We want to bid on a tender from a public hospital group for a mobile UV disinfection tower. Cleaning staff push it into an emptied patient room, plug it in, leave and start it from the corridor. At 1.5 m it should give at least 0.5 mW/cm² of UV-C all round, with direct light from 0.2 m to 1.1 m above the floor, and half output for bathrooms. Cycles run up to 45 minutes, back to back, in rooms up to 30 °C. It must run from a normal 120 V, 15 A hospital outlet up to 4 m away and draw no more than 1,420 W.

One person has to move it through an 800 mm clear doorway and over a 10 mm threshold. Keep it under 1.55 m tall and 65 kg. It mustn't tip when someone pushes with 100 N at 1 m height, and it must stay put on a 5° slope. If anyone is in the room or the door opens, the light goes off, and a dead sensor has to count as an alarm. There must also be a stop button on the tower. No ozone, and no loose glass if a lamp breaks. Everything gets wiped with disinfectant. The tender asks for lamp changes by ward staff without tools, and for repairs on site by the hospitals' own technicians with ordinary hand tools.

Plan on 100 a year. We're a general equipment builder: machining, sheet metal, welding, plastics work and assembly in house, with the usual outside suppliers for castings, forgings, mouldings, extrusions, springs, finishing, circuit boards and catalogue parts.

---

**Staying upright in an 800 mm doorway**

I start with tipping. The push is 100 N at 1 m, so 100 N·m at the floor, and I plan on 50 kg. Four castors on a circle of 408 mm radius put the line between neighbouring swivels 408/√2 = 288 mm from the axis. At worst the wheels trail 40 mm inward, which leaves 248 mm, and the weight restores 50 × 9.81 × 0.248 = 122 N·m. Three castors on that circle leave 204 − 40 = 164 mm and 80 N·m, which tips. Castors straight under the base, with swivels at 220 mm, give 57 N·m. Five on that circle would stand, but with the same 104 mm arm heads they need at least 738 + 104 = 842 mm of doorway. So I take four outrigger arms and travel at 45° to them: 2 × 288.5 + 104 = 681 mm wide. Even with wheels swung straight out on both sides it measures 782 mm.

Each castor carries 123 N. Under that load alone, and from rest, a 125 mm wheel needs about 79 N to climb 10 mm; a 75 mm wheel needs 114 N. I buy 125 mm braked castors rated at 100 kg.

If the base disc sat on top of the 162 mm castors, the tube windows would start at about 240 mm. The arms therefore reach over the castors and the disc hangs under their legs, 52 mm off the floor. The windows then start at 130 mm. The legs stand in front of part of the neighbouring windows, but only up to 180 mm.

**Sixteen lamps on one outlet**

An 80 W lamp with its ballast takes about 87 W. Sixteen take two banks × 5.8 A × 120 V = 1,392 W, and the 12 V electronics about 22 W more. A seventeenth would pass 1,420 W. I estimate 430 W of UV-C from sixteen; a shatterproof FEP sleeve costs about a fifth, and half of the rest leaves the reflectors, so 172 W. Spread over a sphere of 1.5 m radius, 28.3 m², that is 0.61 mW/cm². Eight lamps would give 0.30. Alternate lamps form the two banks, so half output still shines all round.

Bare lamps around a mast would shade each other and leave no room in the middle. I put each lamp in its own 80 × 1.5 mm aluminium tube, cut open at the front and polished as a reflector. The tubes stand on a 452 mm pitch circle, 4.3 mm apart, with wider gaps at the arms. They also brace the head. In aluminium they weigh about 11.6 kg together; in steel they would add 22 kg and take the tower past 65 kg.

In each wider gap a 20 × 16 mm bar joins base, arm and head, and sets the height. Two of these posts carry the handles, 12 mm stainless rods, so that staff have one in each hand, 430 mm apart. They reach from 0.53 to 1.0 m above the floor. A push along the direction of travel meets the post at 45°. With 100 N on the lowest handle fixing, and the post taken as hinged at both ends, it bends by 21.1 N·m each way. The section through the screw hole has 627 mm³ one way and 793 mm³ the other, so the bending stress is 33.7 + 26.6 = 60 MPa. Even trebled at the hole's edge, 180 MPa stays below the 240 MPa yield of 6061-T6.

**Room for the ballasts**

Sixteen ballasts of 280 × 30 mm don't fit in one layer of the head: two rows of eight at 40 mm pitch need a 640 mm circle, and the head is 598 mm. Two layers would put their heat under the plastic lid, beside the controls. Standing under the lamps they would add 280 mm and break the height limit. Inside the ring there is a clear 372 mm circle, so a closed sheet-metal cabinet of 256 × 134 mm goes there. It hangs by its lid from the carrier, the plate that ties the tubes together. It is wired and tested on the bench and lifts out as a unit.

The ballasts lose about 112 W, and the 12 V electronics at most 22 W more. A 120 mm fan in the cabinet's foot draws through a washable filter under the base. At half its free flow of 190 m³/h the air carries 32 W/K, so it warms by up to 4.2 K. It leaves through slots high in the cover, below the carrier, and mostly keeps out of the head.

**A lamp that comes out by hand**

The four-pin socket is at the top and opens downward, so liquid can't gather at its contacts. Below, the lamp stands in a sprung PTFE cup. Pressed down 32 mm, the pins end 3.9 mm below the window's top edge, and the lamp tips out. The spring is 2.2 mm wire, four coils, at about 1.2 N/mm. Fitted 21 mm short of its free length it holds 26 N, and takes 64 N when fully pressed. With a fixed lower seat the pins couldn't leave the socket, and every lamp change would mean opening the head.

**Stopping the light**

Eight motion sensors with 100° fields sit at most 47° apart, so every direction is seen twice. Their contacts close only while they are powered and see nobody move. They lie in series with stop button, key and door receiver in a loop that drops two contactors without software. An independent 60-minute timer holds one of them. The controls sit in a well in the top disc, between the handles and below its surface. The disc is plastic, so the radio works through it.

The 7 m cord enters at the base and climbs inside the ring to a second gland at the carrier, about 1.3 m. From there the mains goes to the breaker, then down into the cabinet. Lamp leads come up through grommets in its lid. Leads to the top disc have slack, so it can be lifted and unplugged.

**Making a hundred a year**

Four hundred arms justify a sand-casting pattern, milled only where they fit. Tubes and posts are sawn from stock; plugs, carrier and cabinet are laser-cut. The sixteen housings round the head share one extruded section. A hundred top discs don't justify a mould, so I rout them from flame-retardant ABS sheet. Most of the outer aluminium is anodised, powder-coated or polished against disinfectants, with bare spots for earthing.

All that is screwed to the base from below, bar the filter's thumb screw, goes on while the base is on trestles; then castors, tubes, carrier with its housings, lamps, cabinet and top disc.

**Against the brief**

The wire guards, the presence sensors and the split cabinet named below are not yet in the model that follows; all of them hold up its release.

- UV-C at 1.5 m: 0.61 mW/cm² estimated, as an average round new lamps without the wire guards named below. Guards, ageing and the weakest direction may together take at most 18% of it, so the lamps' output at the end of their life has to be had from their maker; to be tested with the guards on.
- Direct light from 0.2 to 1.1 m: met, about 0.13 to 1.24 m. Half output: met, by banks.
- Power: met on paper at about 1,414 W. The margin is thin, and the presence sensors named below may use it up, so to be tested with them fitted.
- Outlet at 4 m: met. Laid along the floor and up to an outlet 0.4 m high, the cord needs 4.4 m; the climb and the stripped cores in the head leave about 5.3 m of its 7 m outside. A 6 m cord would leave 4.3 m and fall short.
- 45-minute cycles at 30 °C: ballast temperature to be tested.
- Doorway: met, 681 mm. Height: met, 1,402 mm over the screw heads.
- Mass: met, 50 kg planned; its pieces and cables add up to nearer 56 kg.
- Threshold: clearance met, but the cord's elbow is only 15 mm off the floor. Missed from rest with two castors at the bare sill: they need 177 N at 56 kg even without the load that the push adds, and at 1 m that tips the tower. So a loose ramp, not drawn in the model, comes with the tower, rising 10 mm over 100 mm on each side: 56 × 9.81 × 0.1 = 55 N; effort and shock to be tested.
- Tipping: met, 122 against 100 N·m. The handles end at 1.0 m, where it takes 122 N to tip 50 kg; at 1,225 mm the same 100 N would be just enough.
- 5° slope: won't tip, as even a weight right at the top would shift by only 1,400 × tan 5° = 122 mm of the 248 mm; brake grip, 56 × 9.81 × sin 5° = 48 N, to be tested.
- Start from the corridor: provided by a radio handset; range to be tested.
- Room, door and sensor alarms, stop button: provided; each input to be tested. Missed for someone who lies still: presence sensors that also notice breathing must replace the motion sensors, within the 6 W of power left; to be tested with a sleeper under blankets in the far corner, and for false alarms from people beyond the wall.
- Ozone: met by ozone-free quartz. Loose glass: the sleeve is there to hold it; to be tested by breaking lamps.
- Disinfectant: finishes to be tested.
- Lamp change without tools: met. Repairs on site: ordinary hand tools are enough, but the top disc has 36 screws, and the cabinet must be lifted until its top is about 2.6 m up: missed under a 2.4 m ceiling. It must split into an upper and a lower part of at most 0.7 m each, which rise to 1.4 + 0.7 = 2.1 m; the plugs between them have to be worked out.

The lamps stand 13.5 mm proud of the window edges with no guard, so a knock can break one: each window needs a wire guard that unhooks by hand, and its shade has to be measured. Some weak spots stay open. Some screws bear straight on plastic and need washers under their heads, and some pieces are located only by their screws, so their play has to be added up. Room is tight beside the receiver's and the board's screws, and lead-ins are narrow at cover, well and status lamp: a trial assembly must show which of these have to grow. The whole frame's strength under shock is still to be proved.

design.py (build123d, millimetres) builds the pieces and their assembly, and ends with product, the parts list, where each made piece names the folder of its shop programs. Its other words: bodies: what moves as one, the first standing still; joins: how the copies of a body hold; joints: a tree, each at 0 in the pose drawn; holds_by: the pair that keeps a setting, or hand, or load; stops: copies that meet at the end of a range; rolls: how it runs on the floor; springs: their two ends; cables: drawn only; order: each copy with the way it comes from, and how far; show: about six seconds of the product at work; along: threaded on before the wire is fixed; yearly: how many are made in a year; spec: the ratings, loads, sizes and flows of such a product; drives: what moves each axis. Part 1 of 2:

FILE: design.py
"""Mobile UV-C disinfection tower: sixteen lamps in reflector tubes, on four outrigger castors."""

import math

from build123d import *


LOW = (Align.CENTER, Align.CENTER, Align.MIN)
HIGH = (Align.CENTER, Align.CENTER, Align.MAX)
PITCH = {3: 0.5, 4: 0.7, 5: 0.8, 6: 1, 8: 1.25}  # ISO metric coarse
CORE = {3: 2.5, 4: 3.3, 5: 4.2, 6: 5, 8: 6.8}  # tap drills
CLEAR = {3: 3.4, 4: 4.5, 5: 5.5, 6: 6.6, 8: 9}  # clearance holes
TOOTHED = {4: (4.3, 8, 0.5), 6: (6.4, 11, 0.7), 8: (8.4, 15, 0.8)}  # washers to DIN 6798 A: bore, diameter, thickness
RUN_OUT = 3  # a blind hole is drilled so many pitches past its thread
LEAD_IN = 0.5
EDGE_BREAK = 0.3  # on cut edges that a hand meets

# Ring: four quadrants of four tubes, with a post and an arm between them
HEIGHT = 1400
RING_R = 226
TUBE_STEP = 21.5
QUARTERS = [0, 90, 180, 270]
QUADRANT = [45 + (j - 1.5) * TUBE_STEP for j in range(4)]
TUBE_ANGLES = [q + a for q in QUARTERS for a in QUADRANT]

# Base disc
BASE_D = 548
BASE_T = 8
BASE_TOP = 60
BASE_UNDER = BASE_TOP - BASE_T
BASE_EDGE = 1
PAD_W = 84  # pads under the legs
PAD_R = 3
PAD_ROOT_R = 6
SEAT_PLAY = 0.25  # a side, in the plugs' seats, which are left bare of anodising so that they earth the tubes
SEAT_DEPTH = 1.5
SEAT_HOLE = 38  # room for the lamp cup and its circlip
INLET_D = 112  # cooling air
BASE_EARTH = (168, -45)

# Mains cord, SJT 14/3, and its two glands, M20 x 1.5 to EN 62444
CORD_D = 9.6
CORD_END = (-705, -660)
GLAND_D = 20
GLAND_PITCH = 1.5
GLAND_HOLE = 20.5
GLAND_FLATS = 24
GLAND_NUT_H = 5
GLAND_AT = (-145, 75)  # under the base: an elbow, with a guard more than five diameters long
GLAND_HEADING = 165
ELBOW_R = 29
ELBOW_DROP = 25
ELBOW_CAP = 15
ELBOW_GUARD = 55
HEAD_GLAND_AT = (-168, 0)
HEAD_GLAND_H = 24

# Air filter, drawn out along x from under the base
FILTER_ANGLE = 45
PANEL_W = 130
PANEL_T = 6
PANEL_R = 6
PANEL_FROM, PANEL_TO = -65, 210
PANEL_PLAY = 0.5
HOLDER_T = 12
HOLDER_WALL = 15
HOLDER_W = PANEL_W + 2 * (PANEL_PLAY + HOLDER_WALL)
HOLDER_FROM, HOLDER_TO = PANEL_FROM - PANEL_PLAY - HOLDER_WALL, 195
HOLDER_SLOT = PANEL_T + 0.2
HOLDER_R = 8
HOLDER_WINDOW = (-INLET_D / 2, 170)
HOLDER_SCREWS = [(x, s * (HOLDER_W - HOLDER_WALL) / 2) for x in (-45, 165) for s in (-1, 1)]
GATE_AT = PANEL_TO + 4.5  # a thumb screw's collar bars the filter's way out

# Cap
TOP_D = 620
TOP_T = 12
TOP_EDGE = 2
TOP_HOLE = 5  # room for the plastic to grow with warmth
TOP_Z = HEIGHT - TOP_T
TOP_POCKET_R = 256  # three pockets between ribs lighten its underside
TOP_POCKET_DEPTH = 8
TOP_POCKET_CORNER = 12
TOP_POCKET_ANGLES = [0, 180, 270]
TOP_RIB = 16
HOUSING_H = 107
CARRIER_T = 4
CARRIER_TOP = TOP_Z - HOUSING_H
CARRIER_Z = CARRIER_TOP - CARRIER_T
CARRIER_R = 273  # between the lobes
CARRIER_EDGE = 0.5  # on both faces, for hands, leads and the powder coat
CARRIER_SINK = 9  # for the housings' flush screws; left bare of powder, so that these earth the housings and pillars
LOBE_AT = 245
LOBE_R = 54
LOBE_WALL = 2.5
LOBE_GAP = 1.5
LOBE_LAND = 50  # flat inside the wall for the sensor's nut
PORT_R = 47.5  # screw ports about the lobe's centre
PORT_ANGLE = 62
PORT_D = 8.6
PORT_MOUTH = 1.7
PORT_TAP = 12
PORTS = [(LOBE_AT + PORT_R * math.cos(math.radians(PORT_ANGLE)), s * PORT_R * math.sin(math.radians(PORT_ANGLE))) for s in (-1, 1)]
SENSOR_Z = 74  # over the carrier
SENSOR_HOLE = 16.5
SENSOR_SPOT = 33
SENSOR_X = LOBE_AT + LOBE_R - 1.2  # the spot face
MOTION_ANGLES = TUBE_ANGLES[0::2]
BLANK_ANGLES = TUBE_ANGLES[1::4]
UV_ANGLES = TUBE_ANGLES[3::4]
PILLAR_D = 12
PILLAR_AT = 264

# Controls, sunk in a well of the top disc between the two handles
WELL_ANGLE = 135
WELL_AT = 175
WELL_L = 220
WELL_W = 100
WELL_DEPTH = 40
WELL_WALL = 3
WELL_FILLET = 3
WELL_RIM = 11
WELL_RIM_T = 4
WELL_PLAY = 0.2
STOP_X, KEY_X, BREAKER_X = 60, -5, -60
STOP_HOLE = 22.3  # IEC 60947-5-1
KEY_HOLE = 19.2
BREAKER_HOLE = 16.2
WELL_HOLES = [(STOP_X, STOP_HOLE), (KEY_X, KEY_HOLE), (BREAKER_X, BREAKER_HOLE)]
STATUS_AT = (-15, 225)
STATUS_HOLE = 12.2

# Reflector tube; +x points out of the ring
TUBE_D = 80
TUBE_WALL = 1.5
TUBE_PLAY = 0.5  # at each end: for the saw's scatter, and to let liquid out below
TUBE_Z = BASE_TOP + TUBE_PLAY
TUBE_L = CARRIER_Z - TUBE_PLAY - TUBE_Z
WINDOW_FROM = 70
WINDOW_TO = TUBE_L - 27
WINDOW_W = 84
WINDOW_R = 22
WINDOW_X = 8  # the plane of its long edges

# Plugs, drawn about the tube's axis
PLUG_D = 76  # enters the smallest bore of tube to EN 754, and is screwed against its back
PLUG_X = (PLUG_D - TUBE_D) / 2 + TUBE_WALL
PLUG_T = 10
PLUG_EDGE = 0.8
PLUG_FLAT = 32  # clocks the lower plug in its seat, and drains the tube
PLUG_CORNER = 10
LOWER_PLUG_Z = BASE_TOP - SEAT_DEPTH
SEAT_SCREWS = [(15, -24), (15, 24)]  # in front of the window's edges, where a driver reaches them
PLUG_SCREWS = [(-8, -27), (-8, 27)]
CROSS_ANGLES = [145, 215]
CROSS_TAP = 10
CROSS_AT = 6  # from the face that bears on base or carrier
CROSS_ZS = [LOWER_PLUG_Z + CROSS_AT, CARRIER_Z - CROSS_AT]
CROSS_FLOAT = 5.5  # the upper plug finds its height in these holes as the carrier's screws draw it up
TUBE_HOLES = [(CROSS_ZS[0] - TUBE_Z, CLEAR[4]), (CROSS_ZS[1] - TUBE_Z, CROSS_FLOAT)]

# Lamp: G10q four-pin base above, plain ceramic end below
LAMP_X = 12
LAMP_Z = 90
LAMP_L = 1180
LAMP_D = 19
LAMP_END_D = 23  # ends and pins
LAMP_END_L = 32
LAMP_PIN_D = 2.35
LAMP_PIN_L = 7.6
LAMP_PIN_GRID = (6.35, 7.9)
RETURN_WIRE = 1  # two return wires wind down the quartz, under two bands
RETURN_TURNS = 2
BAND_D = 22
BAND_W = 3
BAND_AT = 262  # from each end

# The socket hangs from the carrier and opens downward, so that no liquid gathers at its contacts
SOCKET_D = 32
SOCKET_DROP = 25
SOCKET_SEAT = CARRIER_TOP - LAMP_Z - LAMP_L
SOCKET_FLANGE_L = 56
SOCKET_FLANGE_T = 5
SOCKET_H = 23
SOCKET_LEAD = (-26, 0, 16)
SOCKET_SCREWS = [(LAMP_X, -22), (LAMP_X, 22)]
SOCKET_BORE = 33
SOCKET_HOLE = 34
SOCKET_SCREW_HOLE = 4  # the smallest that the laser cuts in the carrier

# Sprung cup under the lamp, whose foot is z = 0. Pressed down by hand, the lamp leaves its socket and tips out through the window
CUP_TRAVEL = 32
CUP_H = 33
CUP_SHANK_D = 28
CUP_GUIDE = 28.4
CUP_BODY_D = 31
CUP_SHOULDER = LOWER_PLUG_Z + PLUG_T + CUP_TRAVEL - LAMP_Z
CUP_FLANGE_D = 38
CUP_FLANGE_T = 2.5
CUP_FLOOR_D = LAMP_END_D + 0.4
CUP_MOUTH_D = 27.5
CUP_DRAIN = 18
CUP_RISE = 2  # without a lamp, until its circlip meets the plug
EXTERNAL_CIRCLIP_T = 1.5  # ring thickness
EXTERNAL_CIRCLIP_LUG = 4.7  # height of the lugs, across the ring
EXTERNAL_CIRCLIP_B = 3.2  # ring's width opposite the gap
EXTERNAL_CIRCLIP_HOLE = 2  # plier holes
EXTERNAL_CIRCLIP_WIDE = 4  # width of a lug, along the ring
EXTERNAL_CIRCLIP_GROOVE = 26.6  # groove diameter
EXTERNAL_CIRCLIP_GAP = 4.2  # gap between the lugs, fitted
GROOVE_W = 1.6  # DIN 471, for a 28 mm shaft
GROOVE_TOP = LOWER_PLUG_Z - CUP_RISE - LAMP_Z
CUP_END = GROOVE_TOP - GROOVE_W - 2.4
SPRING_D = 37
SPRING_WIRE = 2.2
SPRING_COILS = 4
SPRING_FREE = 73  # seats the lamp against its weight and the grip of the socket's four contacts
SPRING_Z = LOWER_PLUG_Z + PLUG_T
SPRING_L = LAMP_Z + CUP_H - CUP_FLANGE_T - SPRING_Z

# Posts and handles
POST_W = 16  # the posts stand back between the tubes
POST_DEPTH = 20
POST_FACE = 222
POST_AT = POST_FACE - POST_DEPTH / 2
POST_L = CARRIER_Z - BASE_TOP
POST_TAP = 14
HANDLE_ANGLES = [90, 180]
HANDLE_AT = 304
HANDLE_D = 12
HANDLE_L = 474
HANDLE_MID = 763  # the handles end 1.0 m up, where a push of 100 N doesn't tip the tower
HANDLE_EDGE = 1.5
HANDLE_SPOT = 3
STAND_SEAT = 10.2
STAND_STEP = 177
STAND_OFFSETS = [-STAND_STEP, 0, STAND_STEP]
STAND_D = 12
STAND_SPIGOT_D = 10  # welded into its seat in the rod
STAND_SPIGOT_L = 4
STAND_L = HANDLE_AT - HANDLE_D / 2 + HANDLE_SPOT - POST_FACE
STAND_TAP = 13

# Arm; x is measured from the tower's axis, z from the floor
ARM_REACH = 408
ARM_TOP = 180
ARM_T = 20
ARM_W = 80
ARM_HEAD_D = 104
ARM_NECK_R = 25
ARM_ROOT_R = 10
ARM_EDGE = 3
LEG_IN = 262
LEG_OUT = 280
RIB_W = 14  # reaches between the tubes to the post
RIB_ROOT_R = 3
LEG_BOLTS = [88, 116]
LEG_SINK = 18
FOOT_BOLTS = [((LEG_IN + LEG_OUT) / 2, s * 26) for s in (-1, 1)]
FOOT_TAP = 20
STEM_HOLE = 12.5
NUT_WELL_D = 34
NUT_WELL_DEPTH = 12
STEM_SEAT_D = 62
STEM_SEAT_DEPTH = 2

# Castor: 125 mm wheel, M12 stem; z = 0 at its seat, the wheel trails toward +x
WHEEL_D = 125
WHEEL_W = 28
WHEEL_RIM = 98
CASTOR_H = ARM_TOP - ARM_T + STEM_SEAT_DEPTH
TRAIL = 40
AXLE_Z = WHEEL_D / 2 - CASTOR_H
AXLE_D = 8
STEM_L = 20
STEM_WASHER_T = 2
RACE_D = 58
RACE_H = 10
CROWN_H = 10
FORK_W = 46
FORK_T = 3
PEDAL_PIVOT = (37, -26)
PEDAL_TRAVEL = 12
TRAIL_ANGLE = -45

# Cabinet in the middle of the ring: the rack (web, foot and lid) and its cover. It hangs by its lid in the carrier, and lifts out wired
# In the rack, x runs across, y up from the foot and z out of the web
RACK_W = 256
RACK_T = 1.5
RACK_R = 1.5
RACK_GAP = 5.5  # over the base, closed by the gasket
RACK_Z = BASE_TOP + RACK_GAP
RACK_H = CARRIER_TOP + RACK_T - RACK_Z
RACK_FLANGE = 22
RACK_SET_BACK = RACK_R + 2 * RACK_T  # free edges stand back from the bends
RACK_WEB_W = RACK_W - 2 * RACK_SET_BACK
RACK_NECK = 8  # the foot widens from here on
RACK_HEAD = 30  # over this height the web is as wide as the lid, so that the cabinet hangs by the bend itself
RACK_FLANGE_END = RACK_H - RACK_HEAD - RACK_SET_BACK
CABINET_D = 134
COVER_T = 0.8
COVER_R = 1
COVER_PLAY = 0.5
COVER_H = RACK_H - RACK_T - COVER_PLAY
COVER_LEG = 130
COVER_HOLE = 5
COVER_SCREW_Z = 13
COVER_SCREWS = [60 + 365 * k for k in range(4)]
OUTLET_W = 5
OUTLET_L = 60
OUTLET_STEP = 10
OUTLET_COUNT = 24
OUTLET_YS = [1090, 1160]
FOOT_W = RACK_W - 2 * COVER_PLAY
FOOT_L = CABINET_D - COVER_T - COVER_PLAY
GRILLE_RADII = [26, 38.5, 51]
GRILLE_W = 10
GRILLE_WEB = 4
GASKET_D = 128
GASKET_T = 8
GUIDE_XS = [-95, 95]  # pins in the base find the foot
GUIDE_D = 10
GUIDE_HOLE = 11
LID_W = 300
LID_L = 150
LID_CORNER = 4
LID_SCREWS = [(x, z) for x in (-142, 142) for z in (20, 135)]
GROMMET_HOLE = 25
GROMMET_BORE = 19
GROMMET_X = 108
GROMMET_ZS = [36, 70, 104]  # lamp leads, mains or loom, lamp leads
GROMMETS = [(s * GROMMET_X, z) for s in (-1, 1) for z in GROMMET_ZS]
BOW_D = 8
BOW_SPAN = 96
BOW_H = 32
BOW_Z = 20
BOW_SCREWS = [(s * BOW_SPAN / 2, BOW_Z) for s in (-1, 1)]
RACK_EARTHS = [(108, 1160), (10, 1195)]  # from the carrier; to the line filter
CLINCH_HOLE = 5.4
STUD_D = 4
STUD_L = 10
STANDOFF_D = 4.2
STANDOFF_L = 12
BALLAST_L = 280
BALLAST_W = 30
BALLAST_H = 21
BALLAST_TAB = 14
BALLAST_TAB_T = 0.8
BALLAST_HOLES = 270
BALLAST_SPAN = 240
BALLAST_TIERS = {210: 6, 526: 6, 842: 4}  # height and count; air passes between them
RAIL_L = 214  # 35 x 7.5 top-hat rail to EN 60715
RAIL_W = 35
RAIL_H = 7.5
RAIL_Y = 1112
RAIL_STUDS = [-101, 101]
MODULE_H = 86  # DIN 43880 housings
MODULE_W = 18
FILTER_X, SUPPLY_X = 55, 10
CONTACTOR_XS = [-18, -40]
RELAY_XS = [-62, -84]
LIVE_Z, NEUTRAL_Z, COIL_Z = 20, 30, 42  # rows of terminals, out from the rack
FAN_S = 120
FAN_T = 38
FAN_Z = RACK_Z + RACK_T
FAN_HOLES = 105
FAN_BORE = 116
FAN_HUB = 48
GUARD_T = 1.6
GUARD_RINGS = [8 + 7 * k for k in range(8)]

# On the carrier and the lid
OPENING = (266, 137)
OPENING_R = 3
OPENING_SLOT = (LID_W + 6, 5)  # along its front edge, for the head of the rack's web
CARRIER_EARTHS = [(-170, -85), (-130, -120), (168, -55)]  # from the cord; to the rack and the base
EARTH_PASS = (168, 0)
EARTH_PASS_D = 16
RECEIVER_AT = (0, -135)
RECEIVER = (76, 44, 24)
RECEIVER_TAB_T = 2
RECEIVER_HOLES = 88
BOARD_AT = (0, 16)
BOARD_L = 160
BOARD_W = 100
BOARD_T = 1.6
BOARD_R = 3
BOARD_HOLE = 3.2
BOARD_HOLES = [(x, y) for x in (-75, 75) for y in (-45, 45)]
BOARD_Z = CARRIER_TOP + STANDOFF_L
JACK_PITCH = 2.5  # JST XH
STOP_WAYS = [-2, -1, 1, 2]  # of its five-way plug, whose empty middle way parts the two contacts
SENSOR_JACKS = [(x, 43) for x in (60, 46, 32, -32, -46, -60)] + [(x, -43) for x in (-60, -46, -32, 32, 46, 60)]
LOOM_JACKS = [(72, y) for y in (28, 14, 0, -14, -28)]  # supply, two contactors, two bank relays
STOP_JACK, KEY_JACK, STATUS_JACK = (-72, 26), (-72, 10), (-72, -12)
DOOR_JACK, FAN_JACK = (-8, -43), (12, -43)


def turned(angle, x, y=0):
    """The point (x, y) turned about the tower's axis."""
    c, s = math.cos(math.radians(angle)), math.sin(math.radians(angle))
    return x * c - y * s, x * s + y * c


def in_plan(x, z):
    """Where a point of the rack's foot or lid lies in the tower's plan."""
    return -x, z - CABINET_D / 2


def tapped(d, depth):
    """A blind tapped hole at the current locations."""
    CounterBoreHole(CORE[d] / 2, d / 2, depth, depth + RUN_OUT * PITCH[d])


LAMP_CENTRES = [turned(a, RING_R + LAMP_X) for a in TUBE_ANGLES]
SEAT_HOLES, PLUG_HOLES, SOCKET_HOLES = ([turned(a, RING_R + x, y) for a in TUBE_ANGLES for x, y in screws] for screws in (SEAT_SCREWS, PLUG_SCREWS, SOCKET_SCREWS))
POST_HOLES = [turned(q, POST_AT) for q in QUARTERS]
FOOT_HOLES = [turned(q, *p) for q in QUARTERS for p in FOOT_BOLTS]
HOLDER_HOLES = [turned(FILTER_ANGLE, *p) for p in HOLDER_SCREWS]
GATE_HOLE = turned(FILTER_ANGLE, GATE_AT)
GUIDE_HOLES = [(x, 0) for x in GUIDE_XS]
PORT_HOLES = [turned(a, *p) for a in TUBE_ANGLES for p in PORTS]
PILLAR_HOLES = [turned(q, PILLAR_AT) for q in QUARTERS]
LID_HOLES = [in_plan(*p) for p in LID_SCREWS]
RECEIVER_SCREWS = [(RECEIVER_AT[0] + s * RECEIVER_HOLES / 2, RECEIVER_AT[1]) for s in (-1, 1)]
FAN_SCREWS = [(i * FAN_HOLES / 2, j * FAN_HOLES / 2) for i in (-1, 1) for j in (-1, 1)]
BOARD_SCREWS = [(BOARD_AT[0] + x, BOARD_AT[1] + y) for x, y in BOARD_HOLES]
BALLASTS = [((k - (count - 1) / 2) * BALLAST_SPAN / count, y) for y, count in BALLAST_TIERS.items() for k in range(count)]
BALLAST_STUDS = [(x, y + s * BALLAST_HOLES / 2) for x, y in BALLASTS for s in (-1, 1)]
RAIL_HOLES = [(x, RAIL_Y) for x in RAIL_STUDS]
STUDS = BALLAST_STUDS + RAIL_HOLES + RACK_EARTHS
BASE_TAPS = [(4, [*SEAT_HOLES, *HOLDER_HOLES, GATE_HOLE, BASE_EARTH]), (5, GUIDE_HOLES)]
CARRIER_TAPS = LID_HOLES + RECEIVER_SCREWS + CARRIER_EARTHS
FOOT_CUTS = [(CLEAR[4], [(x, CABINET_D / 2 + y) for x, y in FAN_SCREWS]), (GUIDE_HOLE, [(x, CABINET_D / 2) for x in GUIDE_XS])]
LID_CUTS = [(CLEAR[5], LID_SCREWS), (CLEAR[4], BOW_SCREWS), (GROMMET_HOLE, GROMMETS), (STANDOFF_D, [(-x, CABINET_D / 2 + y) for x, y in BOARD_SCREWS])]
OUTLETS = [((k - (OUTLET_COUNT - 1) / 2) * OUTLET_STEP, y) for y in OUTLET_YS for k in range(OUTLET_COUNT)]


# Made pieces

def base_outline():
    """A disc with a pad under each leg."""
    with BuildSketch() as outline:
        Circle(BASE_D / 2)
        with PolarLocations(0, 2, angular_range=180):
            RectangleRounded(2 * LEG_OUT, PAD_W, PAD_R)
        fillet([v for v in outline.vertices() if abs(Vector(v).length - BASE_D / 2) < 0.01 and min(abs(v.X), abs(v.Y)) > 1], PAD_ROOT_R)
    return outline.sketch


def plug_outline(flat):
    with BuildSketch() as outline:
        with Locations((PLUG_X, 0)):
            Circle(PLUG_D / 2)
        if flat:
            with Locations((PLUG_FLAT, 0)):
                Rectangle(PLUG_D, PLUG_D, align=(Align.MIN, Align.CENTER), mode=Mode.SUBTRACT)
            fillet(outline.vertices().group_by(Axis.X)[-1], PLUG_CORNER)
    return outline.sketch


def seat_outline():
    with BuildSketch() as outline:
        add(plug_outline(flat=True))
        offset(amount=SEAT_PLAY)
    return outline.sketch


def make_base_disc():
    """Its top face is z = 0."""
    with BuildPart() as base:
        extrude(base_outline(), amount=-BASE_T)
        chamfer(base.edges().group_by(Axis.Z)[-1], BASE_EDGE)
        with BuildSketch():
            with Locations(*[Location(turned(a, RING_R), a) for a in TUBE_ANGLES]):
                add(seat_outline())
        extrude(amount=-SEAT_DEPTH, mode=Mode.SUBTRACT)
        chamfer([e for seat in base.faces().sort_by(Axis.Z)[-1].inner_wires() for e in seat.edges()], LEAD_IN)
        for d, places in ((SEAT_HOLE, LAMP_CENTRES), (INLET_D, [(0, 0)]), (GLAND_HOLE, [GLAND_AT]), *BASE_TAPS):
            with Locations(*places):
                Hole(d / 2)
        chamfer(base.edges().group_by(Axis.Z)[0], EDGE_BREAK)
        for d, places in ((CLEAR[6], POST_HOLES), (CLEAR[8], FOOT_HOLES)):
            with Locations(*places):
                Hole(d / 2)
    return base.part


def make_filter_holder():
    """The filter slides between this and the base; its top face is z = 0."""
    with BuildPart() as holder:
        with BuildSketch():
            with Locations((HOLDER_FROM, 0)):
                RectangleRounded(HOLDER_TO - HOLDER_FROM, HOLDER_W, HOLDER_R, align=(Align.MIN, Align.CENTER))
            with Locations((HOLDER_WINDOW[0], 0)):
                RectangleRounded(HOLDER_WINDOW[1] - HOLDER_WINDOW[0], INLET_D, HOLDER_R, align=(Align.MIN, Align.CENTER), mode=Mode.SUBTRACT)
        extrude(amount=-HOLDER_T)
        with BuildSketch():
            with Locations((HOLDER_FROM + HOLDER_WALL, 0)):
                RectangleRounded(2 * HOLDER_TO, HOLDER_W - 2 * HOLDER_WALL, PANEL_R, align=(Align.MIN, Align.CENTER))
        extrude(amount=-HOLDER_SLOT, mode=Mode.SUBTRACT)
        with Locations(*HOLDER_SCREWS):
            Hole(CLEAR[4] / 2)
    return holder.part


def make_inlet_gasket():
    """Stuck under the rack's foot, it leads the filtered air from the base into the cabinet; drawn at its free thickness."""
    with BuildPart() as gasket:
        Cylinder(GASKET_D / 2, GASKET_T, align=LOW)
        Hole(INLET_D / 2)
    return gasket.part


def arm_plan():
    """The arm from above: rib, neck and round head."""
    with BuildSketch() as plan:
        with Locations((LEG_IN, 0)):
            Rectangle(ARM_REACH - LEG_IN, ARM_W, align=(Align.MIN, Align.CENTER))
        with Locations((ARM_REACH, 0)):
            Circle(ARM_HEAD_D / 2)
        fillet(plan.vertices().filter_by_position(Axis.X, LEG_OUT, ARM_REACH), ARM_NECK_R)
        with Locations((POST_FACE, 0)):
            Rectangle(LEG_IN - POST_FACE, RIB_W, align=(Align.MIN, Align.CENTER))
        fillet([v for v in plan.vertices() if abs(v.X - LEG_IN) < 0.01 and abs(v.Y) < RIB_W], RIB_ROOT_R)
    return plan.sketch


def make_arm():
    under = ARM_TOP - ARM_T
    with BuildPart() as arm:
        with BuildSketch(Plane.XY.offset(BASE_TOP)):
            add(arm_plan())
        extrude(amount=ARM_TOP - BASE_TOP)
        with BuildSketch(Plane.XZ) as room:  # under the arm, where the castor swings
            with Locations((LEG_OUT, under)):
                Rectangle(ARM_REACH, ARM_TOP, align=(Align.MIN, Align.MAX))
            fillet(room.vertices().group_by(Axis.X)[0].sort_by(Axis.Y)[-1], ARM_ROOT_R)
        extrude(amount=ARM_HEAD_D, both=True, mode=Mode.SUBTRACT)
        fillet(arm.edges().group_by(Axis.Z)[-1].filter_by_position(Axis.X, LEG_OUT, 2 * ARM_REACH), ARM_EDGE)
        with Locations((ARM_REACH, 0, ARM_TOP)):
            CounterBoreHole(STEM_HOLE / 2, NUT_WELL_D / 2, NUT_WELL_DEPTH, ARM_T)
        with Locations((ARM_REACH, 0, under)):
            Cylinder(STEM_SEAT_D / 2, STEM_SEAT_DEPTH, align=LOW, mode=Mode.SUBTRACT)
        with Locations(*[Location((LEG_OUT, 0, z), (0, 90, 0)) for z in LEG_BOLTS]):
            CounterSinkHole(CLEAR[8] / 2, LEG_SINK / 2, LEG_OUT - POST_FACE, 90)
        with Locations(*[Location((x, y, BASE_TOP), (180, 0, 0)) for x, y in FOOT_BOLTS]):
            tapped(8, FOOT_TAP)
    return arm.part


def post(handle):
    with BuildPart() as bar:
        Box(POST_DEPTH, POST_W, POST_L, align=LOW)
        with Locations(Location((0, 0, 0), (180, 0, 0)), (0, 0, POST_L)):
            tapped(6, POST_TAP)
        with Locations(*[Location((POST_DEPTH / 2, 0, z - BASE_TOP), (0, 90, 0)) for z in LEG_BOLTS]):
            Hole(8 / 2, POST_DEPTH)
        if handle:
            with Locations(*[Location((POST_DEPTH / 2, 0, HANDLE_MID + z - BASE_TOP), (0, 90, 0)) for z in STAND_OFFSETS]):
                Hole(CLEAR[6] / 2, POST_DEPTH)
    return bar.part


def make_post():
    return post(handle=False)


def make_handle_post():
    return post(handle=True)


def make_handle_rod():
    with BuildPart() as rod:
        Cylinder(HANDLE_D / 2, HANDLE_L)
        chamfer(rod.edges().filter_by(GeomType.CIRCLE), HANDLE_EDGE)
        with Locations(*[Location((HANDLE_SPOT - HANDLE_D / 2, 0, z), (0, -90, 0)) for z in STAND_OFFSETS]):
            Cylinder(STAND_SEAT / 2, HANDLE_D, align=LOW, mode=Mode.SUBTRACT)
    return rod.part


def make_handle_stand_off():
    with BuildPart() as stand:
        Cylinder(STAND_D / 2, STAND_L - STAND_SPIGOT_L, align=LOW)
        chamfer(stand.edges().filter_by(GeomType.CIRCLE), EDGE_BREAK)
        Cylinder(STAND_SPIGOT_D / 2, STAND_L, align=LOW)
        chamfer(stand.edges().sort_by(Axis.Z)[-1], EDGE_BREAK)
        with Locations(Location((0, 0, 0), (180, 0, 0))):
            tapped(6, STAND_TAP)
    return stand.part


def cross_places(r, z):
    """Where the cross screws go in, with +z out of the tube."""
    return [Rot(0, 0, a) * Pos(r, 0, z) * Rot(0, 90, 0) for a in CROSS_ANGLES]


def make_reflector_tube():
    with BuildPart() as tube:
        with BuildSketch():
            Circle(TUBE_D / 2)
            Circle(TUBE_D / 2 - TUBE_WALL, mode=Mode.SUBTRACT)
        extrude(amount=TUBE_L)
        with BuildSketch(Plane.YZ.offset(WINDOW_X)):
            with Locations((0, (WINDOW_FROM + WINDOW_TO) / 2)):
                RectangleRounded(WINDOW_W, WINDOW_TO - WINDOW_FROM, WINDOW_R)
        extrude(amount=TUBE_D / 2, mode=Mode.SUBTRACT)
        window = tube.edges().filter_by_position(Axis.Z, WINDOW_FROM - 1, WINDOW_TO + 1)
        chamfer([e for e in window if e.length > WINDOW_R / 2], EDGE_BREAK)  # outside and inside: hands reach in to change the lamp
        for z, d in TUBE_HOLES:
            with Locations(*cross_places(TUBE_D / 2, z)):
                Hole(d / 2, TUBE_D / 4)
    return tube.part


def plug(flat, bore, holes):
    """The face that leads into the tube, with its chamfers, is on top."""
    with BuildPart() as disc:
        extrude(plug_outline(flat), amount=PLUG_T)
        chamfer(disc.edges().group_by(Axis.Z)[-1], PLUG_EDGE)
        with Locations((LAMP_X, 0, PLUG_T)):
            CounterSinkHole(bore / 2, bore / 2 + LEAD_IN, PLUG_T, 90)
        for d, places in holes:
            with Locations(*places):
                Hole(d / 2)
        with Locations(*cross_places(TUBE_D / 2 - TUBE_WALL, CROSS_AT)):
            tapped(4, CROSS_TAP)
    return disc.part


def make_lower_plug():
    return plug(True, CUP_GUIDE, [(CLEAR[4], SEAT_SCREWS)])


def make_upper_plug():
    return plug(False, SOCKET_BORE, [(5, PLUG_SCREWS), (3, SOCKET_SCREWS)])


def make_lamp_cup():
    """PTFE bears the lamp's light and heat, and slides dry."""
    under, groove, root = CUP_H - CUP_FLANGE_T, GROOVE_TOP - GROOVE_W, EXTERNAL_CIRCLIP_GROOVE
    with BuildPart() as cup:
        with BuildSketch(Plane.XZ):
            Polygon(*[(d / 2, z) for d, z in (
                (CUP_DRAIN, CUP_END), (CUP_SHANK_D, CUP_END), (CUP_SHANK_D, groove), (root, groove), (root, GROOVE_TOP), (CUP_SHANK_D, GROOVE_TOP),
                (CUP_SHANK_D, CUP_SHOULDER), (CUP_BODY_D, CUP_SHOULDER), (CUP_BODY_D, under), (CUP_FLANGE_D, under), (CUP_FLANGE_D, CUP_H),
                (CUP_MOUTH_D, CUP_H), (CUP_FLOOR_D, 0), (CUP_DRAIN, 0))], align=None)
        revolve(axis=Axis.Z)
        rims = cup.edges().filter_by(GeomType.CIRCLE).group_by(Axis.Z)
        chamfer([end.sort_by(SortBy.RADIUS)[-1] for end in (rims[0], rims[-1])], LEAD_IN)
    return cup.part


def make_lamp_spring():
    with BuildPart() as spring:
        with BuildSketch():
            Circle(SPRING_D / 2)
            Circle(SPRING_D / 2 - SPRING_WIRE, mode=Mode.SUBTRACT)
        extrude(amount=SPRING_L)
    return spring.part


def carrier_outline():
    with BuildSketch() as outline:
        Circle(CARRIER_R)
        with Locations(*[turned(a, LOBE_AT) for a in TUBE_ANGLES]):
            Circle(LOBE_R)
    return outline.sketch


def carrier_opening():
    with BuildSketch() as opening:
        RectangleRounded(*OPENING, OPENING_R)
        with Locations((0, -OPENING[1] / 2)):
            SlotOverall(*OPENING_SLOT, align=(Align.CENTER, Align.MIN))
        mouths = opening.vertices().filter_by_position(Axis.X, -OPENING[0] / 2 - 1, OPENING[0] / 2 + 1).filter_by_position(Axis.Y, 1 - OPENING[1] / 2, 0)
        fillet(mouths, OPENING_R)
    return opening.sketch


def make_carrier():
    with BuildPart() as carrier:
        with BuildSketch():
            add(carrier_outline())
            add(carrier_opening(), mode=Mode.SUBTRACT)
        extrude(amount=CARRIER_T)
        for d, places in ((SOCKET_HOLE, LAMP_CENTRES), (GLAND_HOLE, [HEAD_GLAND_AT]), (EARTH_PASS_D, [EARTH_PASS])):
            with Locations(*places):
                Hole(d / 2)
        chamfer(carrier.edges().filter_by(Plane.XY), CARRIER_EDGE)
        for d, places in ((SOCKET_SCREW_HOLE, SOCKET_HOLES), (CLEAR[5], PLUG_HOLES), (CLEAR[6], POST_HOLES), (4, CARRIER_TAPS)):
            with Locations(*places):
                Hole(d / 2)
        with Locations(*[Location((*at, 0), (180, 0, 0)) for at in PORT_HOLES + PILLAR_HOLES]):
            CounterSinkHole(CLEAR[4] / 2, CARRIER_SINK / 2, CARRIER_T, 90)
    return carrier.part


def housing_section():
    """The extruded lobe, with a screw port at each edge."""
    with BuildSketch() as section:
        with Locations((LOBE_AT, 0)):
            Circle(LOBE_R)
            Circle(LOBE_R - LOBE_WALL, mode=Mode.SUBTRACT)
        with Locations((LOBE_AT + LOBE_LAND, 0)):
            Rectangle(LOBE_R - LOBE_LAND - LOBE_WALL + 0.5, 2 * math.sqrt((LOBE_R - LOBE_WALL) ** 2 - LOBE_LAND ** 2), align=(Align.MIN, Align.CENTER))
        apex = LOBE_GAP / 2 / math.sin(math.radians(TUBE_STEP / 2))
        with Locations((apex, 0)):
            Polygon((0, 0), turned(-TUBE_STEP / 2, TOP_D), turned(TUBE_STEP / 2, TOP_D), align=None, mode=Mode.INTERSECT)
        Rectangle(2 * LOBE_AT, TOP_D, mode=Mode.SUBTRACT)
        for s, at in zip((-1, 1), PORTS):
            with Locations(Location(at, s * PORT_ANGLE)):
                Circle(PORT_D / 2)
                Rectangle(LOBE_R - LOBE_WALL / 2 - PORT_R, PORT_D, align=(Align.MIN, Align.CENTER))
                Circle(CORE[4] / 2, mode=Mode.SUBTRACT)
                Rectangle(PORT_D, PORT_MOUTH, align=(Align.MAX, Align.CENTER), mode=Mode.SUBTRACT)
    return section.sketch


def housing(window):
    with BuildPart() as lobe:
        extrude(housing_section(), amount=HOUSING_H)
        with Locations(*[Location((x, y, z), (tip, 0, 0)) for x, y in PORTS for z, tip in ((0, 180), (HOUSING_H, 0))]):
            Cylinder(4 / 2, PORT_TAP, align=HIGH, mode=Mode.SUBTRACT)
        if window:
            with Locations(Location((LOBE_AT + LOBE_R, 0, SENSOR_Z), (0, 90, 0))):
                CounterBoreHole(SENSOR_HOLE / 2, SENSOR_SPOT / 2, LOBE_AT + LOBE_R - SENSOR_X, LOBE_R / 4)
    return lobe.part


def make_blank_housing():
    return housing(window=False)


def make_sensor_housing():
    return housing(window=True)


def make_cap_pillar():
    with BuildPart() as pillar:
        Cylinder(PILLAR_D / 2, HOUSING_H, align=LOW)
        chamfer(pillar.edges().filter_by(GeomType.CIRCLE), LEAD_IN)
        with Locations(Location((0, 0, 0), (180, 0, 0)), (0, 0, HOUSING_H)):
            tapped(4, PORT_TAP)
    return pillar.part


def well_outline(beyond):
    """The well's plan, so far beyond its inside."""
    with BuildSketch() as outline:
        SlotOverall(WELL_L + 2 * beyond, WELL_W + 2 * beyond)
    return outline.sketch


def top_pocket():
    with BuildSketch() as pocket:
        with Locations((TOP_RIB / 2, TOP_RIB / 2)):
            Rectangle(TOP_D, TOP_D, align=(Align.MIN, Align.MIN))
        Circle(TOP_POCKET_R, mode=Mode.INTERSECT)
        fillet(pocket.vertices(), TOP_POCKET_CORNER)
    return pocket.sketch


def make_top_disc():
    """Plastic, so that the radio reaches out; its top face is z = 0."""
    with BuildPart() as top:
        Cylinder(TOP_D / 2, TOP_T, align=HIGH)
        fillet(top.edges().sort_by(Axis.Z)[-1], TOP_EDGE)
        for beyond, depth in ((WELL_RIM, WELL_RIM_T), (WELL_WALL, TOP_T)):
            with BuildSketch():
                with Locations(Location(turned(WELL_ANGLE, WELL_AT), WELL_ANGLE - 90)):
                    add(well_outline(beyond + WELL_PLAY))
            extrude(amount=-depth, mode=Mode.SUBTRACT)
        with BuildSketch(Plane.XY.offset(-TOP_T)):
            for angle in TOP_POCKET_ANGLES:
                add(top_pocket(), rotation=angle)
        extrude(amount=TOP_POCKET_DEPTH, mode=Mode.SUBTRACT)
        for d, places in ((TOP_HOLE, PORT_HOLES + PILLAR_HOLES), (STATUS_HOLE, [STATUS_AT])):
            with Locations(*places):
                Hole(d / 2)
    return top.part


def make_control_well():
    """Its rim, z = 0, is flush with the top disc."""
    with BuildPart() as well:
        extrude(well_outline(WELL_RIM), amount=-WELL_RIM_T)
        extrude(well_outline(WELL_WALL), amount=-WELL_DEPTH - WELL_WALL)
        extrude(well_outline(0), amount=-WELL_DEPTH, mode=Mode.SUBTRACT)
        fillet(well.edges().filter_by_position(Axis.Z, -WELL_DEPTH - 0.1, -WELL_DEPTH + 0.1), WELL_FILLET)
        for x, d in WELL_HOLES:
            with Locations((x, 0)):
                Hole(d / 2)
    return well.part


def channel(width, leg, t, r):
    """Section of a sheet across a pair of its flanges."""
    with BuildSketch() as section:
        RectangleRounded(width, 3 * leg, r + t, align=(Align.CENTER, Align.MIN))
        with Locations((0, t)):
            RectangleRounded(width - 2 * t, 3 * leg, r, align=(Align.CENTER, Align.MIN), mode=Mode.SUBTRACT)
        Rectangle(width, leg, align=(Align.CENTER, Align.MIN), mode=Mode.INTERSECT)
    return section.sketch


def grille():
    """Three rings of four slots under the fan."""
    with BuildSketch() as slots:
        for r in GRILLE_RADII:
            end = math.degrees(math.asin((GRILLE_W + GRILLE_WEB) / 2 / r))
            for q in QUARTERS:
                SlotArc(Edge.make_circle(r, start_angle=q + end, end_angle=q + 90 - end), GRILLE_W)
    return slots.sketch


def rack_end(width, length, neck, cuts):
    """Foot or lid, from its neck on."""
    with BuildSketch() as end:
        with Locations((0, RACK_NECK)):
            RectangleRounded(width, length - RACK_NECK, LID_CORNER, align=(Align.CENTER, Align.MIN))
            Rectangle(neck, LID_CORNER, align=(Align.CENTER, Align.MIN))
        for d, places in cuts:
            with Locations(*places):
                Circle(d / 2, mode=Mode.SUBTRACT)
    return end.sketch


def rack_web(beyond):
    """The web with its wide head, and so much of the foot and the lid beyond their bends' outer faces."""
    with BuildSketch() as web:
        with Locations((0, RACK_H / 2)):
            Rectangle(RACK_WEB_W, RACK_H + 2 * beyond)
        with Locations((0, RACK_H - RACK_HEAD)):
            Rectangle(LID_W, RACK_HEAD + beyond, align=(Align.CENTER, Align.MIN))
        fillet([side.sort_by(Axis.Y)[0] for side in (web.vertices().group_by(Axis.X)[k] for k in (0, -1))], LID_CORNER)
    return web.sketch


def make_rack():
    with BuildPart() as rack:
        with BuildSketch(Plane.YZ):
            with Locations((RACK_H / 2, 0)):
                add(channel(RACK_H, RACK_NECK, RACK_T, RACK_R))
        extrude(amount=LID_W / 2, both=True)
        extrude(rack_web(0), amount=RACK_NECK, mode=Mode.INTERSECT)
        with BuildSketch(Plane.XZ.offset(-RACK_SET_BACK)):
            add(channel(RACK_W, RACK_FLANGE, RACK_T, RACK_R))
        extrude(amount=RACK_SET_BACK - RACK_FLANGE_END)
        with BuildSketch(Plane.XZ.offset(-RACK_T)):
            add(rack_end(FOOT_W, FOOT_L, RACK_WEB_W, FOOT_CUTS))
            with Locations((0, CABINET_D / 2)):
                add(grille(), mode=Mode.SUBTRACT)
        extrude(amount=RACK_T)
        with BuildSketch(Plane.XZ.offset(-RACK_H)):
            add(rack_end(LID_W, LID_L, LID_W, LID_CUTS))
        extrude(amount=RACK_T)
        with Locations(*STUDS):
            Hole(STUD_D / 2, RACK_T)
        with Locations(*[Location((0, y, COVER_SCREW_Z), (0, 90, 0)) for y in COVER_SCREWS]):
            Cylinder(CLINCH_HOLE / 2, RACK_W, mode=Mode.SUBTRACT)
    return rack.part


def make_rack_cover():
    """Its back is z = 0, and y runs up as in the rack."""
    with BuildPart() as cover:
        with BuildSketch(Plane.XZ):
            add(channel(RACK_W + 2 * COVER_T, COVER_LEG, COVER_T, COVER_R))
        extrude(amount=-COVER_H)
        with BuildSketch():
            with Locations(*OUTLETS):
                SlotOverall(OUTLET_L, OUTLET_W, rotation=90)
        extrude(amount=COVER_T, mode=Mode.SUBTRACT)
        with Locations(*[Location((0, y, CABINET_D - COVER_SCREW_Z), (0, 90, 0)) for y in COVER_SCREWS]):
            Cylinder(COVER_HOLE / 2, 2 * RACK_W, mode=Mode.SUBTRACT)
    return cover.part


def make_controller_board():
    with BuildPart() as board:
        with BuildSketch():
            RectangleRounded(BOARD_L, BOARD_W, BOARD_R)
            with Locations(*BOARD_HOLES):
                Circle(BOARD_HOLE / 2, mode=Mode.SUBTRACT)
        extrude(amount=BOARD_T)
    return board.part


# Bought units

def make_castor_stem():
    with BuildPart() as stem:
        Cylinder(RACE_D / 2, RACE_H, align=HIGH)
        fillet(stem.edges().sort_by(Axis.Z)[-1], 3)
        Cylinder(12 / 2, STEM_L, align=LOW)
        chamfer(stem.edges().sort_by(Axis.Z)[-1], 1)
        Cylinder(10, RACE_H + CROWN_H + 0.4, align=HIGH)  # king pin
        with Locations((0, 0, -RACE_H - CROWN_H - 0.4)):
            Cylinder(14, 2, align=HIGH)
    return stem.part


def make_castor_fork():
    top, gap = -RACE_H - 0.1, FORK_W - 2 * FORK_T
    with BuildPart() as fork:
        with BuildSketch(Plane.XY.offset(top)):
            with Locations((WHEEL_D / 2, 0)):
                SlotCenterToCenter(WHEEL_D, FORK_W)
                SlotCenterToCenter(WHEEL_D, gap, mode=Mode.SUBTRACT)
        extrude(amount=-CASTOR_H)
        with BuildSketch(Plane.XZ) as side:
            Polygon((-26, top - 4), (-26, -38), (4, -66), (TRAIL - 9, AXLE_Z - 12), (TRAIL + 13, AXLE_Z - 12), (TRAIL + 5, top - 4), align=None)
            fillet(side.vertices().group_by(Axis.Y)[0] + [side.vertices().group_by(Axis.Y)[-1].sort_by(Axis.X)[-1]], 9)
        extrude(amount=FORK_W, both=True, mode=Mode.INTERSECT)
        with Locations((0, 0, top)):
            Cylinder(RACE_D / 2 + 1, CROWN_H, align=HIGH)
            Cylinder(10.1, CROWN_H, align=HIGH, mode=Mode.SUBTRACT)
        with Locations(Location((TRAIL, 0, AXLE_Z), (90, 0, 0))):
            Cylinder(AXLE_D / 2, FORK_W)
        with Locations(Location((PEDAL_PIVOT[0], 0, PEDAL_PIVOT[1]), (90, 0, 0))):
            Cylinder(2.5, FORK_W + 3)
        with BuildSketch(Plane.XZ.offset(FORK_W / 2), Plane.XZ.offset(-FORK_W / 2 - 5)):  # the axle bolt's head and nut
            with Locations((TRAIL, AXLE_Z)):
                RegularPolygon(13 / 2, 6, major_radius=False)
        extrude(amount=5)
    return fork.part


def make_castor_pedal():
    with BuildPart() as pedal:
        with BuildSketch(Plane.XZ):
            with Locations(PEDAL_PIVOT):
                Circle(5.5)
                Polygon((0, -3), (20, -5), (23, -9), (28, -10), (32, -6), (40, -11), (49, -11), (49, -8), (42, -7), (32, 3), (0, 5.5), align=None)
                Circle(2.6, mode=Mode.SUBTRACT)
        extrude(amount=FORK_W / 2 - FORK_T - 0.2, both=True)
    return pedal.part


def make_castor_wheel():
    with BuildPart() as wheel:
        with Locations(Location((TRAIL, 0, AXLE_Z), (90, 0, 0))):
            Cylinder(WHEEL_RIM / 2, WHEEL_W)
            Cylinder(WHEEL_RIM / 2 - 4, WHEEL_W, mode=Mode.SUBTRACT)
            Cylinder(WHEEL_RIM / 2 - 4, WHEEL_W - 6)
            Cylinder(WHEEL_RIM / 2 - 12, WHEEL_W + 2)  # thread guards
            chamfer([e for e in wheel.edges().filter_by(GeomType.CIRCLE) if abs(e.center().Y) > WHEEL_W / 2 + 0.5], 3)
            Cylinder(11, FORK_W - 2 * FORK_T - 0.4)
            Cylinder(AXLE_D / 2 + 0.05, FORK_W, mode=Mode.SUBTRACT)
    return wheel.part


def make_castor_tyre():
    with BuildPart() as tyre:
        with Locations(Location((TRAIL, 0, AXLE_Z), (90, 0, 0))):
            Cylinder(WHEEL_D / 2, WHEEL_W)
            fillet(tyre.edges().filter_by(GeomType.CIRCLE), 10)
            Cylinder(WHEEL_RIM / 2, WHEEL_W, mode=Mode.SUBTRACT)
    return tyre.part


def make_lamp_tube():
    with BuildPart() as tube:
        with Locations((0, 0, LAMP_L / 2)):
            Cylinder(LAMP_D / 2, LAMP_L - LAMP_END_L)
    return tube.part


def make_lamp_ends():
    """Ceramic base and end, with the pins, and the return wires and their bands between them; the clear sleeve is left off."""
    chords, start, r = 12 * RETURN_TURNS, LAMP_END_L - 2, (BAND_D - RETURN_WIRE) / 2 - 0.1
    with BuildPart() as ends:
        with Locations((0, 0, LAMP_END_L / 2), (0, 0, LAMP_L - LAMP_END_L / 2)):
            Cylinder(LAMP_END_D / 2, LAMP_END_L)
        rims = ends.edges().filter_by(GeomType.CIRCLE).sort_by(Axis.Z)
        chamfer([rims[0], rims[-1]], 1)
        with Locations((0, 0, BAND_AT), (0, 0, LAMP_L - BAND_AT)):
            Cylinder(BAND_D / 2, BAND_W)
        with Locations((0, 0, LAMP_L / 2)):
            Cylinder(LAMP_D / 2, LAMP_L - LAMP_END_L, mode=Mode.SUBTRACT)
        for angle in (90, 270):
            with BuildSketch(*[Plane((*turned(angle + 30 * k, r), start + k * (LAMP_L - 2 * start) / chords)) for k in range(chords + 1)]):
                Circle(RETURN_WIRE / 2)
            loft(ruled=True)
        with Locations((0, 0, LAMP_L)):
            with GridLocations(*LAMP_PIN_GRID, 2, 2):
                Cylinder(LAMP_PIN_D / 2, LAMP_PIN_L, align=LOW)
    return ends.part

def make_lamp_socket():
    """Its flange bears at z = 0."""
    with BuildPart() as socket:
        with BuildSketch():
            SlotOverall(SOCKET_FLANGE_L, SOCKET_D, rotation=90)
        extrude(amount=SOCKET_FLANGE_T)
        Cylinder(SOCKET_D / 2, SOCKET_DROP, align=HIGH)
        chamfer(socket.edges().sort_by(Axis.Z)[0], 1)
        Cylinder(12, SOCKET_H, align=LOW)
        with Locations(SOCKET_LEAD):
            Box(18, 12, 10, align=(Align.MIN, Align.CENTER, Align.CENTER))  # the lead's keyed plug
        with Locations(Location((0, 0, -SOCKET_DROP), (180, 0, 0))):
            CounterSinkHole(LAMP_END_D / 2 + 0.3, LAMP_END_D / 2 + 2.3, SOCKET_DROP - SOCKET_SEAT, 90)
            with GridLocations(*LAMP_PIN_GRID, 2, 2):  # G10q
                Cylinder(LAMP_PIN_D / 2 + 0.05, SOCKET_DROP - SOCKET_SEAT + LAMP_PIN_L + 1, align=HIGH, mode=Mode.SUBTRACT)
        with Locations(*[(0, y) for _, y in SOCKET_SCREWS]):
            Hole(CLEAR[3] / 2)
    return socket.part


def make_external_circlip_ring():
    inner = EXTERNAL_CIRCLIP_GROOVE / 2  # it sits on the groove's floor
    across = EXTERNAL_CIRCLIP_GAP / 2 + EXTERNAL_CIRCLIP_WIDE / 2  # from the middle to a plier hole
    with BuildPart() as ring:
        with BuildSketch() as flat:
            with Locations((0, 0.2 * EXTERNAL_CIRCLIP_B)):
                Circle(inner + 0.8 * EXTERNAL_CIRCLIP_B)  # off centre: the ring thins towards its lugs
            with Locations((-across, -0.6 * inner), (across, -0.6 * inner)):
                Rectangle(EXTERNAL_CIRCLIP_WIDE, inner + EXTERNAL_CIRCLIP_LUG, align=(Align.CENTER, Align.MAX))
            Circle(inner + EXTERNAL_CIRCLIP_LUG, mode=Mode.INTERSECT)
            Circle(inner, mode=Mode.SUBTRACT)
            Rectangle(EXTERNAL_CIRCLIP_GAP, inner + 2 * EXTERNAL_CIRCLIP_LUG, align=(Align.CENTER, Align.MAX), mode=Mode.SUBTRACT)
            fillet(flat.vertices(), 0.15 * EXTERNAL_CIRCLIP_B)
            down = math.sqrt((inner + EXTERNAL_CIRCLIP_LUG - EXTERNAL_CIRCLIP_HOLE) ** 2 - across**2)
            with Locations((-across, -down), (across, -down)):
                Circle(EXTERNAL_CIRCLIP_HOLE / 2, mode=Mode.SUBTRACT)  # for the pliers
        extrude(amount=EXTERNAL_CIRCLIP_T)
    return ring.part


def grommet(hole, bore, panel):
    """The panel lies between z = 0 and its thickness."""
    with BuildPart() as ring:
        with Locations((0, 0, panel / 2)):
            Cylinder(hole / 2 + 1.5, panel + 5)
            fillet(ring.edges().filter_by(GeomType.CIRCLE), 1)
            Cylinder(hole / 2 + 1.5, panel, mode=Mode.SUBTRACT)
            Cylinder(hole / 2, panel)
            Cylinder(bore / 2, panel + 5, mode=Mode.SUBTRACT)
    return ring.part


def sensor(bezel, dome, rise):
    """Panel sensor, M16 x 1; it looks along +z from its seat at z = 0."""
    with BuildPart() as body:
        Cylinder(bezel / 2, 3.5, align=LOW)
        fillet(body.edges().sort_by(Axis.Z)[-1], 2)
        Cylinder(dome / 2, rise, align=LOW)
        fillet(body.edges().sort_by(Axis.Z)[-1], min(dome / 2, rise - 3.5) - 0.5)
        Cylinder(16 / 2, 20, align=HIGH)
        chamfer(body.edges().sort_by(Axis.Z)[0], LEAD_IN)
        with Locations((0, 0, -20)):
            Box(10, 6, 8, align=HIGH)  # JST XH plug in its socket
    return body.part


def nut(d, flats, height):
    with BuildPart() as hexagon:
        with BuildSketch():
            RegularPolygon(flats / 2, 6, major_radius=False)
            Circle(d / 2, mode=Mode.SUBTRACT)
        extrude(amount=height)
    return hexagon.part


def make_lock_nut():
    """M4, with a nylon insert."""
    with BuildPart() as locked:
        add(nut(4, 7, 3.2))
        Cylinder(6.6 / 2, 5, align=LOW)
        Hole(4 / 2)
    return locked.part


def make_flange_nut():
    """M4, serrated."""
    with BuildPart() as flanged:
        add(nut(4, 7, 4.6))
        Cylinder(10 / 2, 0.8, align=LOW)
        Hole(4 / 2)
    return flanged.part


def washer(bore, d, t):
    with BuildPart() as ring:
        Cylinder(d / 2, t, align=LOW)
        Hole(bore / 2)
    return ring.part


def screw(kind, d, length):
    """The head bears at z = 0 and the shank points to -z."""
    key = {3: 2, 4: 2.5, 5: 3, 6: 4, 8: 5}[d]
    with BuildPart() as bolt:
        if kind == "ISO4762":
            key, top = {3: 2.5, 4: 3, 5: 4, 6: 5, 8: 6}[d], d
            Cylinder({3: 5.5, 4: 7, 5: 8.5, 6: 10, 8: 13}[d] / 2, top, align=LOW)
        elif kind == "ISO7380":
            head, top = {3: 5.7, 4: 7.6, 5: 9.5, 6: 10.5, 8: 14}[d], 0.55 * d
            with BuildSketch(Plane.XZ):
                with BuildLine():
                    Polyline((0.42 * d, top), (0, top), (0, 0), (head / 2, 0), (head / 2, 0.08 * d))
                    RadiusArc((head / 2, 0.08 * d), (0.42 * d, top), -head * 0.55)
                make_face()
            revolve(axis=Axis.Z)
        else:
            top = 0
            Cone(d / 2, 1.12 * d, 0.62 * d, align=HIGH)
        Cylinder(d / 2, length, align=HIGH)
        with BuildSketch(Plane.XY.offset(top)):
            RegularPolygon(key / 2, 6, major_radius=False)
        extrude(amount=-0.4 * d, mode=Mode.SUBTRACT)
    return bolt.part


def make_thumb_screw():
    """M4 x 8; its collar bears at z = 0."""
    with BuildPart() as thumb:
        with Locations((0, 0, 6)):
            Cylinder(16 / 2, 3.5, align=LOW)
        chamfer(thumb.edges().filter_by(GeomType.CIRCLE), LEAD_IN)
        Cylinder(8 / 2, 6, align=LOW)
        Cylinder(4 / 2, 8, align=HIGH)
    return thumb.part


def make_clinch_nut():
    with BuildPart() as clinch:
        Cylinder(7.9 / 2, 2, align=LOW)
        Cylinder(CLINCH_HOLE / 2, 0.9, align=HIGH)
        Hole(4 / 2)
    return clinch.part


def make_stud():
    with BuildPart() as stud:
        Cylinder(STUD_D / 2, STUD_L, align=LOW)
    return stud.part


def make_board_standoff():
    with BuildPart() as standoff:
        Cylinder(STANDOFF_D / 2, STANDOFF_L, align=LOW)
        Hole(3 / 2)
    return standoff.part


def make_guide_pin():
    with BuildPart() as pin:
        with BuildSketch():
            RegularPolygon(11 / 2, 6, major_radius=False)
        extrude(amount=4)
        Cylinder(GUIDE_D / 2, 16, align=LOW)
        with Locations((0, 0, 16)):
            Cone(GUIDE_D / 2, 1.5, 14, align=LOW)
        Cylinder(5 / 2, 7, align=HIGH)
    return pin.part


def make_bow_handle():
    with BuildPart() as bow:
        with BuildLine(Plane.XZ):
            FilletPolyline((-BOW_SPAN / 2, 0), (-BOW_SPAN / 2, BOW_H), (BOW_SPAN / 2, BOW_H), (BOW_SPAN / 2, 0), radius=12)
        with BuildSketch():
            with Locations((-BOW_SPAN / 2, 0)):
                Circle(BOW_D / 2)
        sweep()
        with GridLocations(BOW_SPAN, 1, 2, 1):
            Cylinder(4 / 2, 12, align=LOW, mode=Mode.SUBTRACT)
    return bow.part


LUG_T = 0.8
LUG_L = 18


def make_ring_terminal():
    with BuildPart() as lug:
        with BuildSketch():
            Circle(8.5 / 2)
            Rectangle(10, 3.4, align=(Align.MIN, Align.CENTER))
            Circle(4.3 / 2, mode=Mode.SUBTRACT)
        extrude(amount=LUG_T)
        with Locations(Location((7.5, 0, 2.6), (0, 90, 0))):
            Cylinder(2.45, LUG_L - 7.5, align=LOW)
    return lug.part


def make_ballast():
    body = BALLAST_L - 2 * BALLAST_TAB
    with BuildPart() as ballast:
        Box(BALLAST_W, body - 24, BALLAST_H, align=LOW)
        fillet(ballast.edges().filter_by(Axis.Y).group_by(Axis.Z)[-1], 2)
        Box(BALLAST_W - 4, body, BALLAST_H - 3, align=LOW)  # keyed plugs at both ends
        Box(BALLAST_W, BALLAST_L, BALLAST_TAB_T, align=LOW)
        with GridLocations(1, BALLAST_HOLES, 1, 2):
            Hole(CLEAR[4] / 2)
    return ballast.part


def make_mounting_rail():
    with BuildPart() as rail:
        with BuildSketch(Plane.YZ):
            Rectangle(27, RAIL_H, align=(Align.CENTER, Align.MIN))
            with Locations((0, RAIL_H)):
                Rectangle(RAIL_W, 1, align=(Align.CENTER, Align.MAX))
                Rectangle(25, RAIL_H - 1, align=(Align.CENTER, Align.MAX), mode=Mode.SUBTRACT)
        extrude(amount=RAIL_L / 2, both=True)
        with Locations(*[(x, 0) for x in RAIL_STUDS]):
            Hole(CLEAR[4] / 2)
    return rail.part


def module(units):
    """Rail-mounted device; z = 0 is the face that the rail is screwed to."""
    width = units * MODULE_W - 0.4
    with BuildPart() as case:
        with BuildSketch(Plane.YZ):
            with Locations((0, 3)):
                Rectangle(MODULE_H, 47, align=(Align.CENTER, Align.MIN))
                Rectangle(45, 66, align=(Align.CENTER, Align.MIN))
            with Locations((0, RAIL_H)):  # the foot clips round the rail's lips
                Rectangle(RAIL_W, 1, align=(Align.CENTER, Align.MAX), mode=Mode.SUBTRACT)
                Rectangle(RAIL_W - 2, RAIL_H, align=(Align.CENTER, Align.MAX), mode=Mode.SUBTRACT)
        extrude(amount=width / 2, both=True)
        with Locations((0, 0, 50)):
            with GridLocations(MODULE_W, MODULE_H - 18, units, 2):  # terminal screws
                Cylinder(3, 4, align=HIGH, mode=Mode.SUBTRACT)
    return case.part


def make_fan_frame():
    """Air leaves along +z, past the struts."""
    with BuildPart() as frame:
        with BuildSketch(Plane.XY, Plane.XY.offset(FAN_T - 4)):
            RectangleRounded(FAN_S, FAN_S, 6)
        extrude(amount=4)
        Cylinder(FAN_S / 2 - 0.2, FAN_T, align=LOW)
        Hole(FAN_BORE / 2)
        with GridLocations(FAN_HOLES, FAN_HOLES, 2, 2):
            Cylinder(4.5, FAN_T, align=LOW)
            Hole(4.3 / 2)
        with Locations((0, 0, FAN_T)):
            Cylinder(FAN_HUB / 2, 3.4, align=HIGH)
            Box(FAN_S - 2, 4, 3.4, align=HIGH)
            Box(4, FAN_S - 2, 3.4, align=HIGH)
            Cylinder(1.5, 16, align=HIGH)
    return frame.part


def make_fan_rotor():
    with BuildPart() as rotor:
        with Locations((0, 0, 4)):
            Cylinder(FAN_HUB / 2, FAN_T - 7.6, align=LOW)
        with PolarLocations(FAN_HUB / 2 - 5, 7):
            with Locations(Location((0, 0, FAN_T / 2), (52, 0, 0))):
                Box(FAN_BORE / 2 - FAN_HUB / 2 + 2, 32, 1.6, align=(Align.MIN, Align.CENTER, Align.CENTER))
        with Locations((0, 0, FAN_T)):
            Cylinder(1.55, 16.2, align=HIGH, mode=Mode.SUBTRACT)
    return rotor.part


def make_fan_guard():
    with BuildPart() as guard:
        with BuildSketch():
            for r in reversed(GUARD_RINGS):
                Circle(r + GUARD_T / 2)
                Circle(r - GUARD_T / 2, mode=Mode.SUBTRACT)
            for angle in (45, -45):
                Rectangle(FAN_HOLES * math.sqrt(2), GUARD_T, rotation=angle)
            with GridLocations(FAN_HOLES, FAN_HOLES, 2, 2):
                Circle(CLEAR[4] / 2 + GUARD_T)
                Circle(CLEAR[4] / 2, mode=Mode.SUBTRACT)
        extrude(amount=GUARD_T)
    return guard.part


def make_air_filter():
    with BuildPart() as panel:
        with BuildSketch():
            with Locations((PANEL_FROM, 0)):
                RectangleRounded(PANEL_TO - PANEL_FROM, PANEL_W, PANEL_R, align=(Align.MIN, Align.CENTER))
        extrude(amount=PANEL_T)
    return panel.part


def make_door_receiver():
    with BuildPart() as case:
        Box(*RECEIVER, align=LOW)
        fillet(case.edges().filter_by(Axis.Z), 3)
        with BuildSketch():
            RectangleRounded(RECEIVER_HOLES + 12, 24, 3)
            with GridLocations(RECEIVER_HOLES, 1, 2, 1):
                Circle(CLEAR[4] / 2, mode=Mode.SUBTRACT)
        extrude(amount=RECEIVER_TAB_T)
    return case.part
